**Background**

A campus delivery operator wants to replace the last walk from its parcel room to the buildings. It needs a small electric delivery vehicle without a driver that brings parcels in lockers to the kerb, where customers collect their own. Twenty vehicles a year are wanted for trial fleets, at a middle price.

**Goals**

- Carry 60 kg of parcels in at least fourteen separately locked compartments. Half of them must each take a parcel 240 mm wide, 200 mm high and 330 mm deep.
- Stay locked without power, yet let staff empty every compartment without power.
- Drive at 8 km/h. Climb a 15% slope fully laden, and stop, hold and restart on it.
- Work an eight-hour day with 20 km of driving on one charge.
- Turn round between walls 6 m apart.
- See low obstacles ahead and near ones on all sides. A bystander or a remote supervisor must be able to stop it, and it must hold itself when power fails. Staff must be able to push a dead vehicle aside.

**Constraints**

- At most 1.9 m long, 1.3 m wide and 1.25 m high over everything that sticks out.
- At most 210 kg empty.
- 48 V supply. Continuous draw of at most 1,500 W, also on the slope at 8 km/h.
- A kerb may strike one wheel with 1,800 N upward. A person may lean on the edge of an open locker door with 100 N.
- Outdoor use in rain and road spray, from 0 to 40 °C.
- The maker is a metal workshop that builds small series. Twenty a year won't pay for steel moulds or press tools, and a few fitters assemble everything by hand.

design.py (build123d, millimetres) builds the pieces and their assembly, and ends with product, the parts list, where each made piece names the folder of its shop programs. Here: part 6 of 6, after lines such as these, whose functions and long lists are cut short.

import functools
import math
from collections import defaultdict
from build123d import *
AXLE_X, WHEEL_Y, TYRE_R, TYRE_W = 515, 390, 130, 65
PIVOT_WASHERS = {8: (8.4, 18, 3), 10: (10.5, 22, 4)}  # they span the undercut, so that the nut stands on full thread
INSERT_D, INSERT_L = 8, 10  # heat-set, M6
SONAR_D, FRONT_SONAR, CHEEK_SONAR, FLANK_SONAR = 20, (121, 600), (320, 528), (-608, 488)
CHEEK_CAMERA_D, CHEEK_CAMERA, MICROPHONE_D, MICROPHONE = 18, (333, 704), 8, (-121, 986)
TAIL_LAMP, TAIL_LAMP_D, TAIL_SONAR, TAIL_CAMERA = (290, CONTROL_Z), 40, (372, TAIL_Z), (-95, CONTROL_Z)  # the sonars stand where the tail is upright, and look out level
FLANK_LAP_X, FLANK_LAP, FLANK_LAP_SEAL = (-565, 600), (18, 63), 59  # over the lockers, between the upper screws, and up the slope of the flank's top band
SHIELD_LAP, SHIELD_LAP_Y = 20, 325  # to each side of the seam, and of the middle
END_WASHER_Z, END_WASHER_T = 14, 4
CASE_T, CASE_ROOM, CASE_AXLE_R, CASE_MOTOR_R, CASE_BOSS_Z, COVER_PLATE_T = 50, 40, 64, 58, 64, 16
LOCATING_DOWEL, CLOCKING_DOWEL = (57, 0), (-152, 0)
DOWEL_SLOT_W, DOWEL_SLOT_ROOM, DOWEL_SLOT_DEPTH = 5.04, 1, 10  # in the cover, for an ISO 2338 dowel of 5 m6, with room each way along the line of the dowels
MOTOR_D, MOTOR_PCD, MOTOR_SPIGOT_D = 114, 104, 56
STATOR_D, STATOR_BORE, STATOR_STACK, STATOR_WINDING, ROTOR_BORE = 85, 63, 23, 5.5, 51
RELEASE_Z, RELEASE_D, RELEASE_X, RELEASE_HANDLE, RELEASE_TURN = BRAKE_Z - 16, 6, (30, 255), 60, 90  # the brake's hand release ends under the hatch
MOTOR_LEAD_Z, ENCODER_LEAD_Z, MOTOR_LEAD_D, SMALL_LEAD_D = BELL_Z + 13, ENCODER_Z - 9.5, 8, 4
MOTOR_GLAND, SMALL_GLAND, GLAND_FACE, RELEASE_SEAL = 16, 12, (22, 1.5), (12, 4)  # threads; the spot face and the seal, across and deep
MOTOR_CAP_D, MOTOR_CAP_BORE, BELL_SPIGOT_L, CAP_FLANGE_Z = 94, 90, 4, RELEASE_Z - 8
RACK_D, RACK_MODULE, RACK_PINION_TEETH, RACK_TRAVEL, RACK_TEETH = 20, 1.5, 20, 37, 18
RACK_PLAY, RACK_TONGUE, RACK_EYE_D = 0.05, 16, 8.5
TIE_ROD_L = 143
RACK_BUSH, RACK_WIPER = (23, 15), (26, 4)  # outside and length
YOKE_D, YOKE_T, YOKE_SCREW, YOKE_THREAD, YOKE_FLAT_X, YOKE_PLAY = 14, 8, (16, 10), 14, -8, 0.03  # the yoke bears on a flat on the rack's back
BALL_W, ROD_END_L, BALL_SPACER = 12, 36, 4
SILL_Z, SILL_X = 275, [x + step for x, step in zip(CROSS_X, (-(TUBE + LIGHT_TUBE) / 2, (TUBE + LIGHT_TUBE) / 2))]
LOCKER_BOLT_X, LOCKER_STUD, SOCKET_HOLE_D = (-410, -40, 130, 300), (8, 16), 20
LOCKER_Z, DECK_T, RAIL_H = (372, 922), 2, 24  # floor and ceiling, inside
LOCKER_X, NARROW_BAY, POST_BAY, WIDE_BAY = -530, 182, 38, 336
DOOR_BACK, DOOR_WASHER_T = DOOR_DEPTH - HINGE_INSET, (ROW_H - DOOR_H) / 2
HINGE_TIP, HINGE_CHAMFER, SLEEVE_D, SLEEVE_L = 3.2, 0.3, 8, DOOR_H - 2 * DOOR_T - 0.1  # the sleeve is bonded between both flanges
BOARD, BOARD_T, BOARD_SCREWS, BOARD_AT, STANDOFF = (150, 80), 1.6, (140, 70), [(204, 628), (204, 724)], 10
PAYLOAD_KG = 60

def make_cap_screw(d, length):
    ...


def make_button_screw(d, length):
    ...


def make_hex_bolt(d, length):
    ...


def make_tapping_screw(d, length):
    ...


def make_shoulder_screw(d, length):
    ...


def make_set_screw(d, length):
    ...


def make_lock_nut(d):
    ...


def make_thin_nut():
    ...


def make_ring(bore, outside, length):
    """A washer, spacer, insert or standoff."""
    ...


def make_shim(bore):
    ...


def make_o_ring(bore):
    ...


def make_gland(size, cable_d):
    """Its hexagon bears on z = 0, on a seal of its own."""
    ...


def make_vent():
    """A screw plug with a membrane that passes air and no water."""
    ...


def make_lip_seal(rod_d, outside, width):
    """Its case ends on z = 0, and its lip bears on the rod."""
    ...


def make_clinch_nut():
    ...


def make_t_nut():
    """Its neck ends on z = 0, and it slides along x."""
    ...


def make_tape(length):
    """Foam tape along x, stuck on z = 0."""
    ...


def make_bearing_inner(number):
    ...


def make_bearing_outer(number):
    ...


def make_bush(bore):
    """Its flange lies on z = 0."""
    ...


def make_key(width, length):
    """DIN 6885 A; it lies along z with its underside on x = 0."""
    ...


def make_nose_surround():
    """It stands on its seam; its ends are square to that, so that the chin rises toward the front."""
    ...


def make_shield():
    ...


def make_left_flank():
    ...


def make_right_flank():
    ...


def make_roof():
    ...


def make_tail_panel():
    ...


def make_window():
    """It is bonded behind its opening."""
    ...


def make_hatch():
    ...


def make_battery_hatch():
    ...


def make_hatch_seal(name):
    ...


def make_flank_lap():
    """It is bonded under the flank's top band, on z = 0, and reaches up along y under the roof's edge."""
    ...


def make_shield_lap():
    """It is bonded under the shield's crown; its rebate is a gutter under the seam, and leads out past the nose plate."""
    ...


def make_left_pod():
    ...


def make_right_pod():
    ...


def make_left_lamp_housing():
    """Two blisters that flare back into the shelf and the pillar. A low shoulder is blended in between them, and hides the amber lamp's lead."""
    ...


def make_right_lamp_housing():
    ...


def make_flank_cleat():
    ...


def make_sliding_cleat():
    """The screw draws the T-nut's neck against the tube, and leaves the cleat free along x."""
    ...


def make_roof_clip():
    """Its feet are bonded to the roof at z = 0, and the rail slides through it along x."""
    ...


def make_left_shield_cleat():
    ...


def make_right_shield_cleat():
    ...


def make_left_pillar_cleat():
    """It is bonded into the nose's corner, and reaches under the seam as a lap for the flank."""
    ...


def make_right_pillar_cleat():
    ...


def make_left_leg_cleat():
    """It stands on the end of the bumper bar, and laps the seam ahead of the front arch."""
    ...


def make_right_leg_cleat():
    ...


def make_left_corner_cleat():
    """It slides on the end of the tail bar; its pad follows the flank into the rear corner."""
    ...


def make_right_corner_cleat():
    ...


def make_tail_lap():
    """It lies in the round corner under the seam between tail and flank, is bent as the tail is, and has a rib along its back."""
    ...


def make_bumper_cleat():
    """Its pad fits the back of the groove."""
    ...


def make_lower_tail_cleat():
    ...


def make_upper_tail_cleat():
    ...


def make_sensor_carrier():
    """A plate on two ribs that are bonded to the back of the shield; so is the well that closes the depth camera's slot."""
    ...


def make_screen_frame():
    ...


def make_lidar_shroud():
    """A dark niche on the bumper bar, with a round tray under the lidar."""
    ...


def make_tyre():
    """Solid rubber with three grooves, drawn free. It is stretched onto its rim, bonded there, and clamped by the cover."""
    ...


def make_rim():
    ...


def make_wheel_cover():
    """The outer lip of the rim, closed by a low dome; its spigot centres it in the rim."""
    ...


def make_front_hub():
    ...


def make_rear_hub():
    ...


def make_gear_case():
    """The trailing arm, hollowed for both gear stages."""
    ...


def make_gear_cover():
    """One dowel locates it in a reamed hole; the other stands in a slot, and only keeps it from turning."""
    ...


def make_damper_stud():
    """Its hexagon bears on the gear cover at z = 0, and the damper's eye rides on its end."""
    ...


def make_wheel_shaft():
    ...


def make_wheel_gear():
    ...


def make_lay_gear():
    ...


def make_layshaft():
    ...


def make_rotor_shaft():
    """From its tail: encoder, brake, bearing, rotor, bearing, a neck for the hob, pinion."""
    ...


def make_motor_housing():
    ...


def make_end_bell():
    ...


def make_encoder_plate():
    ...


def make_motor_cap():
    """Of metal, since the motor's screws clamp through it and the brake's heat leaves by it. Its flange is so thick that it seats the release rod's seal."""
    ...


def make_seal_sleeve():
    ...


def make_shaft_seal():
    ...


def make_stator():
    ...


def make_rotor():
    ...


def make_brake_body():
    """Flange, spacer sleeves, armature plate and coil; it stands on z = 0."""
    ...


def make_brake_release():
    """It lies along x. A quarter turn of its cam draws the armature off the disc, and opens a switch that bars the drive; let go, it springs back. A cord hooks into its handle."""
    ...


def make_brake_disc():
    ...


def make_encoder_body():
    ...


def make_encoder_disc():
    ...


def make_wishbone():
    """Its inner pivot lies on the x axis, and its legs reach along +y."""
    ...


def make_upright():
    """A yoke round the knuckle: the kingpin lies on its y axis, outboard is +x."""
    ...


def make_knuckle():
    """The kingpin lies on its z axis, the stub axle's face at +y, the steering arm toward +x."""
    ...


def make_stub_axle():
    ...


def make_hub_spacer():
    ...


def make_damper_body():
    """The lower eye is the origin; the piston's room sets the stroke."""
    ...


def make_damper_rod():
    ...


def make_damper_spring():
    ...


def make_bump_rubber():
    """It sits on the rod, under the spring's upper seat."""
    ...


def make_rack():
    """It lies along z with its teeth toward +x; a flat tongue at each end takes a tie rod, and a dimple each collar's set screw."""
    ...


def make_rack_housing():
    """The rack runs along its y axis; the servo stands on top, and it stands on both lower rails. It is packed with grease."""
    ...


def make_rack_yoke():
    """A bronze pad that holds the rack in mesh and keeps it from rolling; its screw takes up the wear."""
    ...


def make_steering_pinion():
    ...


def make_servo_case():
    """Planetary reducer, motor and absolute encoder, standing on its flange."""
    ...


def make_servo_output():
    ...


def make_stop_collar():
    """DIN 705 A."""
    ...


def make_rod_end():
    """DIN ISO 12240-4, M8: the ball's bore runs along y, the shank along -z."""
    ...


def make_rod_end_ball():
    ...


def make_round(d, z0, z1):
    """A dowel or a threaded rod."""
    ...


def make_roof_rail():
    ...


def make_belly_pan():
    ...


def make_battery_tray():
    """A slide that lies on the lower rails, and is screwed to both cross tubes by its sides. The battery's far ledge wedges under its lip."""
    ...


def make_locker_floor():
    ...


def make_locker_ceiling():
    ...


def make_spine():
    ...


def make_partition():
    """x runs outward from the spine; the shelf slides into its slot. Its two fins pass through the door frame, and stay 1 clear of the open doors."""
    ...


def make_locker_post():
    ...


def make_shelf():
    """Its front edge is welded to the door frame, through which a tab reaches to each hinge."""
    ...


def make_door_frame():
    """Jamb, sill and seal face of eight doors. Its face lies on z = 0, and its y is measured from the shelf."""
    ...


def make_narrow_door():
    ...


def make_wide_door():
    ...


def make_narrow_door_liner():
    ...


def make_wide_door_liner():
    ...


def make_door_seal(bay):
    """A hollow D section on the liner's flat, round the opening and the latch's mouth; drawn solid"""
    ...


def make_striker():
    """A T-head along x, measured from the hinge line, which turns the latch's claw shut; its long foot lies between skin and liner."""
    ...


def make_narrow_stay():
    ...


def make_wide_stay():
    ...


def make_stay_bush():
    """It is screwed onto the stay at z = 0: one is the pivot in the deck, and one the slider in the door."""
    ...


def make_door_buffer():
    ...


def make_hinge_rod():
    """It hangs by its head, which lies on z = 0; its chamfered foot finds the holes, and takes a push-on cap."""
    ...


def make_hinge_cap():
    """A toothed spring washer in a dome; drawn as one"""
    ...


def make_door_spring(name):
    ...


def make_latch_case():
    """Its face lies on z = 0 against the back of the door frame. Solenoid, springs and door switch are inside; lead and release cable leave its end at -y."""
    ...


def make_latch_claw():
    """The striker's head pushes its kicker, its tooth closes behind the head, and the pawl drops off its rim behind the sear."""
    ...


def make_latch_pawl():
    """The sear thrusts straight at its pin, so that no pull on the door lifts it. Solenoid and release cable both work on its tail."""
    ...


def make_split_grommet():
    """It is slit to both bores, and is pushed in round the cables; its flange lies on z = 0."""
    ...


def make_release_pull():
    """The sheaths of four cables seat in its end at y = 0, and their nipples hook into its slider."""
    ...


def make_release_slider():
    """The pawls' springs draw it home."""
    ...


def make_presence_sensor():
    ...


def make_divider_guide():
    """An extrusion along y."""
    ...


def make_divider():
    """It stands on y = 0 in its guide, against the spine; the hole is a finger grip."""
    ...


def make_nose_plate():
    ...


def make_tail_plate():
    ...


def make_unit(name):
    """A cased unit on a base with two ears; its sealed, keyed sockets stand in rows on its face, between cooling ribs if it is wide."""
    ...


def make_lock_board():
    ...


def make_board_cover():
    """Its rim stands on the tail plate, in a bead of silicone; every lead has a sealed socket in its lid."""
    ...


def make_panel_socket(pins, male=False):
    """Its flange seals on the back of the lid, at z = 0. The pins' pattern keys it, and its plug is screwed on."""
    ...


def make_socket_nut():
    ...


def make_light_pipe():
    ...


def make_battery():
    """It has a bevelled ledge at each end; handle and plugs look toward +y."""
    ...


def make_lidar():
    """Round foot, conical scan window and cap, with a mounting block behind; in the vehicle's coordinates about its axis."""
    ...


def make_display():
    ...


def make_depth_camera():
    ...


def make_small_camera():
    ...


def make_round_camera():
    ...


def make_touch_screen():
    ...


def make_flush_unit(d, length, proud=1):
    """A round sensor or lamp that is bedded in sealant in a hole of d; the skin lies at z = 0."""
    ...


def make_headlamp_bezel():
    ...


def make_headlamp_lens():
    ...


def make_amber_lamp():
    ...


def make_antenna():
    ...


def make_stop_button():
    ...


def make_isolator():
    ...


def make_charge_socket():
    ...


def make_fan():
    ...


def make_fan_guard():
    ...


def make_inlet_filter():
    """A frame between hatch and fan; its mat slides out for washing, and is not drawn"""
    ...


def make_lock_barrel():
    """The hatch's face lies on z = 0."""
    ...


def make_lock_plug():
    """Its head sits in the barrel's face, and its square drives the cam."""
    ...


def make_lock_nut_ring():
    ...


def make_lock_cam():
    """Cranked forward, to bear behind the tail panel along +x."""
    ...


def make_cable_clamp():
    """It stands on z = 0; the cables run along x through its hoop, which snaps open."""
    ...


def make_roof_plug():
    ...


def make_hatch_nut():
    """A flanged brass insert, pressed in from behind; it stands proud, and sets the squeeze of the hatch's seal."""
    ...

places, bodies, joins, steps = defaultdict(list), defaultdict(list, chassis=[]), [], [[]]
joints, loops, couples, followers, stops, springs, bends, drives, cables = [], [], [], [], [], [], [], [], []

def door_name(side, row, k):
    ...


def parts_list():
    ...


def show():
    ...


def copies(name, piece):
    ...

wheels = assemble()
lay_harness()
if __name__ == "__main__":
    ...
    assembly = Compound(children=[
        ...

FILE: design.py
        *copies("Tapping screw 4.8x13", make_tapping_screw(4.8, 13)),  # Tapping screw 4.8x13
        *copies("Rack housing", make_rack_housing()),  # Rack housing
        *copies("Bush 20", make_ring(RACK_D + 0.04, RACK_BUSH[0], -RACK_BUSH[1])),  # Bush 20
        *copies("Rack", make_rack()),  # Rack
        *copies("Rack wiper", make_lip_seal(RACK_D - RACK_PLAY, *RACK_WIPER)),  # Rack wiper
        *copies("Rack yoke", make_rack_yoke()),  # Rack yoke
        *copies("Yoke screw", make_set_screw(*YOKE_SCREW)),  # Yoke screw
        *copies("Stop collar", make_stop_collar()),  # Stop collar
        *copies("Set screw M6x8", make_set_screw(6, 8)),  # Set screw M6x8
        *copies("Steering servo", make_servo_case()),  # Steering servo
        *copies("Steering servo shaft", make_servo_output()),  # Steering servo shaft
        *copies("Steering pinion", make_steering_pinion()),  # Steering pinion
        *copies("Pinion washer", make_ring(5.3, 20, 1.2)),  # Pinion washer
        *copies("Button screw M5x12", make_button_screw(5, 12)),  # Button screw M5x12
        *copies("Cap screw M5x16", make_cap_screw(5, 16)),  # Cap screw M5x16
        *copies("Gear case", make_gear_case()),  # Gear case
        *copies("Bush 12", make_bush(12)),  # Bush 12
        *copies("Shaft seal", make_shaft_seal()),  # Shaft seal
        *copies("Bearing 6204 inner", make_bearing_inner(6204)),  # Bearing 6204 inner
        *copies("Bearing 6204 outer", make_bearing_outer(6204)),  # Bearing 6204 outer
        *copies("Bearing 6002 inner", make_bearing_inner(6002)),  # Bearing 6002 inner
        *copies("Bearing 6002 outer", make_bearing_outer(6002)),  # Bearing 6002 outer
        *copies("Wheel shaft", make_wheel_shaft()),  # Wheel shaft
        *copies("Key 6x18", make_key(6, 18)),  # Key 6x18
        *copies("Wheel gear", make_wheel_gear()),  # Wheel gear
        *copies("Layshaft", make_layshaft()),  # Layshaft
        *copies("Key 5x12", make_key(5, 12)),  # Key 5x12
        *copies("Lay gear", make_lay_gear()),  # Lay gear
        *copies("Dowel", make_round(5, 0, 16)),  # Dowel
        *copies("Gear cover", make_gear_cover()),  # Gear cover
        *copies("Bearing 6004 inner", make_bearing_inner(6004)),  # Bearing 6004 inner
        *copies("Bearing 6004 outer", make_bearing_outer(6004)),  # Bearing 6004 outer
        *copies("Button screw M6x30", make_button_screw(6, 30)),  # Button screw M6x30
        *copies("Motor housing", make_motor_housing()),  # Motor housing
        *copies("Bearing 6005 inner", make_bearing_inner(6005)),  # Bearing 6005 inner
        *copies("Bearing 6005 outer", make_bearing_outer(6005)),  # Bearing 6005 outer
        *copies("Stator", make_stator()),  # Stator
        *copies("Rotor shaft", make_rotor_shaft()),  # Rotor shaft
        *copies("Rotor", make_rotor()),  # Rotor
        *copies("End bell", make_end_bell()),  # End bell
        *copies("Key 5x16", make_key(5, 16)),  # Key 5x16
        *copies("Brake body", make_brake_body()),  # Brake body
        *copies("Brake disc", make_brake_disc()),  # Brake disc
        *copies("Brake release", make_brake_release()),  # Brake release
        *copies("Encoder plate", make_encoder_plate()),  # Encoder plate
        *copies("Cap screw M4x55", make_cap_screw(4, 55)),  # Cap screw M4x55
        *copies("Encoder body", make_encoder_body()),  # Encoder body
        *copies("Encoder disc", make_encoder_disc()),  # Encoder disc
        *copies("Cap screw M3x6", make_cap_screw(3, 6)),  # Cap screw M3x6
        *copies("Motor cap", make_motor_cap()),  # Motor cap
        *copies("O-ring 56", make_o_ring(MOTOR_SPIGOT_D)),  # O-ring 56
        *copies("O-ring 85", make_o_ring(STATOR_D)),  # O-ring 85
        *copies("O-ring 90", make_o_ring(MOTOR_CAP_BORE)),  # O-ring 90
        *copies("Gland M16", make_gland(MOTOR_GLAND, MOTOR_LEAD_D)),  # Gland M16
        *copies("Gland M12", make_gland(SMALL_GLAND, SMALL_LEAD_D)),  # Gland M12
        *copies("Motor vent", make_vent()),  # Motor vent
        *copies("Release seal", make_lip_seal(RELEASE_D, *RELEASE_SEAL)),  # Release seal
        *copies("Cap screw M5x100", make_cap_screw(5, 100)),  # Cap screw M5x100
        *copies("Seal sleeve", make_seal_sleeve()),  # Seal sleeve
        *copies("Key 6x28", make_key(6, 28)),  # Key 6x28
        *copies("Rear hub", make_rear_hub()),  # Rear hub
        *copies("End washer", make_ring(8.4, 26, END_WASHER_T)),  # End washer
        *copies("Hex bolt M8x20", make_hex_bolt(8, 20)),  # Hex bolt M8x20
        *copies("Damper stud", make_damper_stud()),  # Damper stud
        *copies("Damper body", make_damper_body()),  # Damper body
        *copies("Damper rod", make_damper_rod()),  # Damper rod
        *copies("Damper spring", make_damper_spring()),  # Damper spring
        *copies("Bump rubber", make_bump_rubber()),  # Bump rubber
        *copies("Stud washer", make_ring(6.4, 18, 1.6)),  # Stud washer
        *copies("Hex bolt M6x10", make_hex_bolt(6, 10)),  # Hex bolt M6x10
        *copies("Shim 12", make_shim(12)),  # Shim 12
        *copies("Shoulder screw 12x65", make_shoulder_screw(12, 65)),  # Shoulder screw 12x65
        *copies("Pivot washer M10", make_ring(*PIVOT_WASHERS[10])),  # Pivot washer M10
        *copies("Lock nut M10", make_lock_nut(10)),  # Lock nut M10
        *copies("Shoulder screw 10x25", make_shoulder_screw(10, 25)),  # Shoulder screw 10x25
        *copies("Pivot washer M8", make_ring(*PIVOT_WASHERS[8])),  # Pivot washer M8
        *copies("Lock nut M8", make_lock_nut(8)),  # Lock nut M8
        *copies("Wishbone", make_wishbone()),  # Wishbone
        *copies("Bush 10", make_bush(10)),  # Bush 10
        *copies("Shim 10", make_shim(10)),  # Shim 10
        *copies("Shoulder screw 10x100", make_shoulder_screw(10, 100)),  # Shoulder screw 10x100
        *copies("Spacer 37.5", make_ring(10.2, 16, 37.5)),  # Spacer 37.5
        *copies("Spacer 17", make_ring(10.2, 16, 17)),  # Spacer 17
        *copies("Shoulder screw 10x90", make_shoulder_screw(10, 90)),  # Shoulder screw 10x90
        *copies("Upright", make_upright()),  # Upright
        *copies("Knuckle", make_knuckle()),  # Knuckle
        *copies("Stub axle", make_stub_axle()),  # Stub axle
        *copies("Cap screw M6x18", make_cap_screw(6, 18)),  # Cap screw M6x18
        *copies("Shoulder screw 12x80", make_shoulder_screw(12, 80)),  # Shoulder screw 12x80
        *copies("Front hub", make_front_hub()),  # Front hub
        *copies("Hub spacer", make_hub_spacer()),  # Hub spacer
        *copies("Ball spacer", make_ring(8.2, 12, BALL_SPACER)),  # Ball spacer
        *copies("Tie rod", make_round(8, 2 * (ROD_END_L - 14) - TIE_ROD_L, 0)),  # Tie rod
        *copies("Thin nut M8", make_thin_nut()),  # Thin nut M8
        *copies("Rod end", make_rod_end()),  # Rod end
        *copies("Rod end ball", make_rod_end_ball()),  # Rod end ball
        *copies("Hex bolt M8x40", make_hex_bolt(8, 40)),  # Hex bolt M8x40
        *copies("Rim", make_rim()),  # Rim
        *copies("Hex bolt M10x20", make_hex_bolt(10, 20)),  # Hex bolt M10x20
        *copies("Tyre", make_tyre()),  # Tyre
        *copies("Wheel cover", make_wheel_cover()),  # Wheel cover
        *copies("Belly pan", make_belly_pan()),  # Belly pan
        *copies("Brake resistor", make_unit("Brake resistor")),  # Brake resistor
        *copies("Battery tray", make_battery_tray()),  # Battery tray
        *copies("Clinch nut M6", make_clinch_nut()),  # Clinch nut M6
        *copies("Battery", make_battery()),  # Battery
        *copies("Locker floor", make_locker_floor()),  # Locker floor
        *copies("Locker stud", make_round(LOCKER_STUD[0], 0, LOCKER_STUD[1])),  # Locker stud
        *copies("Spine", make_spine()),  # Spine
        *copies("Partition", make_partition()),  # Partition
        *copies("Shelf", make_shelf()),  # Shelf
        *copies("Locker ceiling", make_locker_ceiling()),  # Locker ceiling
        *copies("Door frame", make_door_frame()),  # Door frame
        *copies("Locker post", make_locker_post()),  # Locker post
        *copies("Divider guide", make_divider_guide()),  # Divider guide
        *copies("Presence sensor", make_presence_sensor()),  # Presence sensor
        *copies("Latch", make_latch_case()),  # Latch
        *copies("Latch pawl", make_latch_pawl()),  # Latch pawl
        *copies("Latch claw", make_latch_claw()),  # Latch claw
        *copies("Split grommet", make_split_grommet()),  # Split grommet
        *copies("Narrow stay", make_narrow_stay()),  # Narrow stay
        *copies("Wide stay", make_wide_stay()),  # Wide stay
        *copies("Stay bush", make_stay_bush()),  # Stay bush
        *copies("Button screw M4x6", make_button_screw(4, 6)),  # Button screw M4x6
        *copies("Release pull", make_release_pull()),  # Release pull
        *copies("Release slider", make_release_slider()),  # Release slider
        *copies("Button screw M4x8", make_button_screw(4, 8)),  # Button screw M4x8
        *copies("Cable clamp", make_cable_clamp()),  # Cable clamp
        *copies("Divider", make_divider()),  # Divider
        *copies("Door buffer", make_door_buffer()),  # Door buffer
        *copies("Door washer", make_ring(5.3, 12, DOOR_WASHER_T)),  # Door washer
        *copies("Spring sleeve", make_ring(5.5, SLEEVE_D, SLEEVE_L)),  # Spring sleeve
        *copies("Door spring", make_door_spring("Door spring")),  # Door spring
        *copies("Wide door spring", make_door_spring("Wide door spring")),  # Wide door spring
        *copies("Striker", make_striker()),  # Striker
        *copies("Narrow door", make_narrow_door()),  # Narrow door
        *copies("Narrow door liner", make_narrow_door_liner()),  # Narrow door liner
        *copies("Narrow door seal", make_door_seal(NARROW_BAY)),  # Narrow door seal
        *copies("Hinge rod", make_hinge_rod()),  # Hinge rod
        *copies("Hinge cap", make_hinge_cap()),  # Hinge cap
        *copies("Wide door", make_wide_door()),  # Wide door
        *copies("Wide door liner", make_wide_door_liner()),  # Wide door liner
        *copies("Wide door seal", make_door_seal(WIDE_BAY)),  # Wide door seal
        *copies("Nose plate", make_nose_plate()),  # Nose plate
        *copies("Computer", make_unit("Computer")),  # Computer
        *copies("USB hub", make_unit("USB hub")),  # USB hub
        *copies("Body controller", make_unit("Body controller")),  # Body controller
        *copies("Sonar controller", make_unit("Sonar controller")),  # Sonar controller
        *copies("Modem", make_unit("Modem")),  # Modem
        *copies("Inertial unit", make_unit("Inertial unit")),  # Inertial unit
        *copies("Speaker", make_unit("Speaker")),  # Speaker

        *copies("Tail plate", make_tail_plate()),  # Tail plate
        *copies("Standoff", make_ring(3, 4.2, STANDOFF)),  # Standoff
        *copies("Lock board", make_lock_board()),  # Lock board
        *copies("Board cover", make_board_cover()),  # Board cover
        *copies("Latch socket", make_panel_socket(4)),  # Latch socket
        *copies("Signal socket", make_panel_socket(3)),  # Signal socket
        *copies("Supply inlet", make_panel_socket(3, male=True)),  # Supply inlet
        *copies("Socket nut", make_socket_nut()),  # Socket nut
        *copies("Light pipe", make_light_pipe()),  # Light pipe
        *copies("Button screw M3x6", make_button_screw(3, 6)),  # Button screw M3x6
        *copies("Wheel driver", make_unit("Wheel driver")),  # Wheel driver
        *copies("Steering driver", make_unit("Steering driver")),  # Steering driver
        *copies("Main fuse", make_unit("Main fuse")),  # Main fuse
        *copies("Button screw M4x12", make_button_screw(4, 12)),  # Button screw M4x12
        *copies("Charge relay", make_unit("Charge relay")),  # Charge relay
        *copies("Charge fuse", make_unit("Charge fuse")),  # Charge fuse
        *copies("Contactor", make_unit("Contactor")),  # Contactor
        *copies("Brake chopper", make_unit("Brake chopper")),  # Brake chopper
        *copies("Safety relay", make_unit("Safety relay")),  # Safety relay
        *copies("Fuse block", make_unit("Fuse block")),  # Fuse block
        *copies("Converter 24 V", make_unit("Converter 24 V")),  # Converter 24 V
        *copies("Converter 12 V", make_unit("Converter 12 V")),  # Converter 12 V
        *copies("Lidar shroud", make_lidar_shroud()),  # Lidar shroud
        *copies("Lidar", make_lidar()),  # Lidar
        *copies("Button screw M5x16", make_button_screw(5, 16)),  # Button screw M5x16
        *copies("Shield", make_shield()),  # Shield
        *copies("Window", make_window()),  # Window
        *copies("Sonar", make_flush_unit(SONAR_D, 16)),  # Sonar
        *copies("Corner camera", make_flush_unit(CHEEK_CAMERA_D, 18)),  # Corner camera
        *copies("Microphone", make_flush_unit(MICROPHONE_D, 10)),  # Microphone
        *copies("Screen frame", make_screen_frame()),  # Screen frame
        *copies("Touch screen", make_touch_screen()),  # Touch screen
        *copies("Tapping screw 3.5x9.5", make_tapping_screw(3.5, 9.5)),  # Tapping screw 3.5x9.5
        *copies("Sensor carrier", make_sensor_carrier()),  # Sensor carrier
        *copies("Display", make_display()),  # Display
        *copies("Button screw M4x10", make_button_screw(4, 10)),  # Button screw M4x10
        *copies("Depth camera", make_depth_camera()),  # Depth camera
        *copies("Small camera", make_small_camera()),  # Small camera
        *copies("Round camera", make_round_camera()),  # Round camera
        *copies("Shield lap", make_shield_lap()),  # Shield lap
        *copies("Shield tape", make_tape(2 * SHIELD_LAP_Y)),  # Shield tape
        *copies("Left shield cleat", make_left_shield_cleat()),  # Left shield cleat
        *copies("Insert M6", make_ring(6, INSERT_D, -INSERT_L)),  # Insert M6
        *copies("Right shield cleat", make_right_shield_cleat()),  # Right shield cleat
        *copies("Button screw M6x12", make_button_screw(6, 12)),  # Button screw M6x12
        *copies("Nose surround", make_nose_surround()),  # Nose surround
        *copies("Left lamp housing", make_left_lamp_housing()),  # Left lamp housing
        *copies("Headlamp", make_headlamp_bezel()),  # Headlamp
        *copies("Headlamp lens", make_headlamp_lens()),  # Headlamp lens
        *copies("Amber lamp", make_amber_lamp()),  # Amber lamp
        *copies("Left pillar cleat", make_left_pillar_cleat()),  # Left pillar cleat
        *copies("Bumper cleat", make_bumper_cleat()),  # Bumper cleat
        *copies("Left leg cleat", make_left_leg_cleat()),  # Left leg cleat
        *copies("Right leg cleat", make_right_leg_cleat()),  # Right leg cleat
        *copies("Right lamp housing", make_right_lamp_housing()),  # Right lamp housing
        *copies("Right pillar cleat", make_right_pillar_cleat()),  # Right pillar cleat
        *copies("Tail panel", make_tail_panel()),  # Tail panel
        *copies("Hatch nut", make_hatch_nut()),  # Hatch nut
        *copies("Tail lamp", make_flush_unit(TAIL_LAMP_D, 14, 5)),  # Tail lamp
        *copies("Stop button", make_stop_button()),  # Stop button
        *copies("Panel nut", make_ring(22, 30, 6)),  # Panel nut
        *copies("Isolator", make_isolator()),  # Isolator
        *copies("Charge socket", make_charge_socket()),  # Charge socket
        *copies("Charge socket nut", make_ring(24, 32, 6)),  # Charge socket nut
        *copies("Lower tail cleat", make_lower_tail_cleat()),  # Lower tail cleat
        *copies("Upper tail cleat", make_upper_tail_cleat()),  # Upper tail cleat
        *copies("Tail lap", make_tail_lap()),  # Tail lap
        *copies("Left flank", make_left_flank()),  # Left flank
        *copies("Left pod", make_left_pod()),  # Left pod
        *copies("Tapping screw 3.5x16", make_tapping_screw(3.5, 16)),  # Tapping screw 3.5x16
        *copies("Flank cleat", make_flank_cleat()),  # Flank cleat
        *copies("Sliding cleat", make_sliding_cleat()),  # Sliding cleat
        *copies("Left corner cleat", make_left_corner_cleat()),  # Left corner cleat
        *copies("Right corner cleat", make_right_corner_cleat()),  # Right corner cleat
        *copies("T-nut M6", make_t_nut()),  # T-nut M6
        *copies("Flank lap", make_flank_lap()),  # Flank lap
        *copies("Flank tape", make_tape(FLANK_LAP_X[1] - FLANK_LAP_X[0])),  # Flank tape
        *copies("Right flank", make_right_flank()),  # Right flank
        *copies("Right pod", make_right_pod()),  # Right pod
        *copies("Roof", make_roof()),  # Roof
        *copies("Roof rail", make_roof_rail()),  # Roof rail
        *copies("Roof clip", make_roof_clip()),  # Roof clip
        *copies("Antenna", make_antenna()),  # Antenna
        *copies("Roof plug", make_roof_plug()),  # Roof plug
        *copies("Hatch", make_hatch()),  # Hatch
        *copies("Hatch seal", make_hatch_seal("Hatch")),  # Hatch seal
        *copies("Battery hatch", make_battery_hatch()),  # Battery hatch
        *copies("Battery hatch seal", make_hatch_seal("Battery hatch")),  # Battery hatch seal
        *copies("Fan", make_fan()),  # Fan
        *copies("Fan guard", make_fan_guard()),  # Fan guard
        *copies("Button screw M4x45", make_button_screw(4, 45)),  # Button screw M4x45
        *copies("Lock nut M4", make_lock_nut(4)),  # Lock nut M4
        *copies("Inlet filter", make_inlet_filter()),  # Inlet filter
        *copies("Lock barrel", make_lock_barrel()),  # Lock barrel
        *copies("Lock plug", make_lock_plug()),  # Lock plug
        *copies("Lock barrel nut", make_lock_nut_ring()),  # Lock barrel nut
        *copies("Lock cam", make_lock_cam()),  # Lock cam
    ])

    product = {
        "name": "Driverless parcel locker vehicle",
        "yearly": 20,  # a trial fleet
        "pieces": parts_list(),
        "bodies": bodies,
        "joins": joins,
        "joints": joints,
        "loops": loops,
        "couples": couples,
        "followers": followers,
        "stops": stops,
        "springs": springs,
        "bends": bends,
        "drives": drives,
        "rolls": {"along": [-1, 0, 0], "wheels": wheels},
        "tools": [{"on": "Locker floor-1", "at": [0, 0, LOCKER_Z[0]], "payload_kg": PAYLOAD_KG}],
        "carries": [{"on": ["Locker floor-1", "Shelf-1", "Shelf-2"], "newtons": round(PAYLOAD_KG * 9.81)}],
        # 48 V, 60 A: battery, 200 mm to the main fuse, isolator (red), fuse block; the return (black) ends on the block's bar.
        # Charging, 54 V, 15 A: socket, charge relay, charge fuse of 20 A, the battery's side of the isolator (red); the return (black) goes to the bar. So it charges while switched off, and all else stays dead.
        #   The relay's diode keeps the pins dead, and its pilot contact (yellow) bars the drive while a plug is in.
        # 48 V drive rail, fused at 40 A: fuse block, contactor, two wheel drivers (20 A, 30 A peak) and the steering driver (5 A, 12 A peak), orange, two cores of 4 mm2.
        #   Each wheel driver feeds its motor (orange: three phases of 2.5 mm2 and Hall lines; 16 A, 30 A peak) and its 24 V brake (black, 0.8 A, with the hand release's switch), and reads its encoder (green, 5 V).
        #   The steering driver feeds the servo (orange, 3 A, 9 A peak) and reads its absolute encoder (green).
        #   The brake chopper hangs on the drivers' side of the contactor. When the battery takes no charge it opens at 57 V into the resistor (orange, with the thermostat's pair): 32 A and 1800 W,
        #   against 1720 W at the start of the hardest stop, and 640 W down a slope of 15%. The computer reads its fault contact (yellow).
        # 24 V, 10 A (blue): converter to the computer (2 A), which powers the lidar (0.4 A), and to the safety relay, which passes it on to contactor coil, brakes and torque enables (yellow).
        #   The stop button's two contacts, the radio stop and the watchdog open the safety relay. It is a stop of category 1: for 2 s the drivers brake within the tyres' grip
        #   and the servo holds the course; then the contactor drops, torque is off, and the spring brakes close.
        # 12 V, 10 A (grey): converter to both lock boards (one latch at a time, 1 A), fans (0.2 A each), tail lamps (0.1 A each) and the body controller.
        #   The body controller switches headlamps (0.4 A each), amber lamps, display (1 A), touch screen (0.4 A), USB hub (1.2 A), modem and sonar controller, and pulses the watchdog line while the computer answers.
        #   The sonar controller reads the six sonars of shield and flanks.
        # 5 V: the USB hub feeds and reads seven cameras, inertial unit, speaker and microphone; the computer feeds the tail camera.
        # Signals: CAN (violet) from the computer through the three drivers to the battery, and a second CAN to both controllers; Ethernet to lidar and modem; RS-485 (green) through both lock boards.
        #   Each lock board drives eight latches (black: coil and door switch), and reads ten presence sensors on two chains and one tail sonar.
        "cables": cables,
        "order": steps[0],
        "show": show(),
        # The gear cover is measured from its joint face, its dowel hole and one flank of its slot; the other flank gives the slot's width.
        "tolerances": {"Gear cover": {"general": "ISO 2768-mK",
                                      "datums": [[0, CASE_AXLE_R / 2, 0], [*LOCATING_DOWEL, -COVER_PLATE_T / 2], [CLOCKING_DOWEL[0], -DOWEL_SLOT_W / 2, -DOWEL_SLOT_DEPTH / 2]],
                                      "features": [{"at": [CLOCKING_DOWEL[0], DOWEL_SLOT_W / 2, -DOWEL_SLOT_DEPTH / 2], "place": 0.025}]}},
        "spec": {"size": [1719, 1156, 1111], "grams": 190000, "volts": 48, "watts": 1500,
                 "loads": [{"joint": door_name("left", "upper", 3), "newtons": 100}, {"on": "Tyre-1", "newtons": 1800, "way": [0, 0, 1], "at": [AXLE_X, -WHEEL_Y, 0]}]},
    }
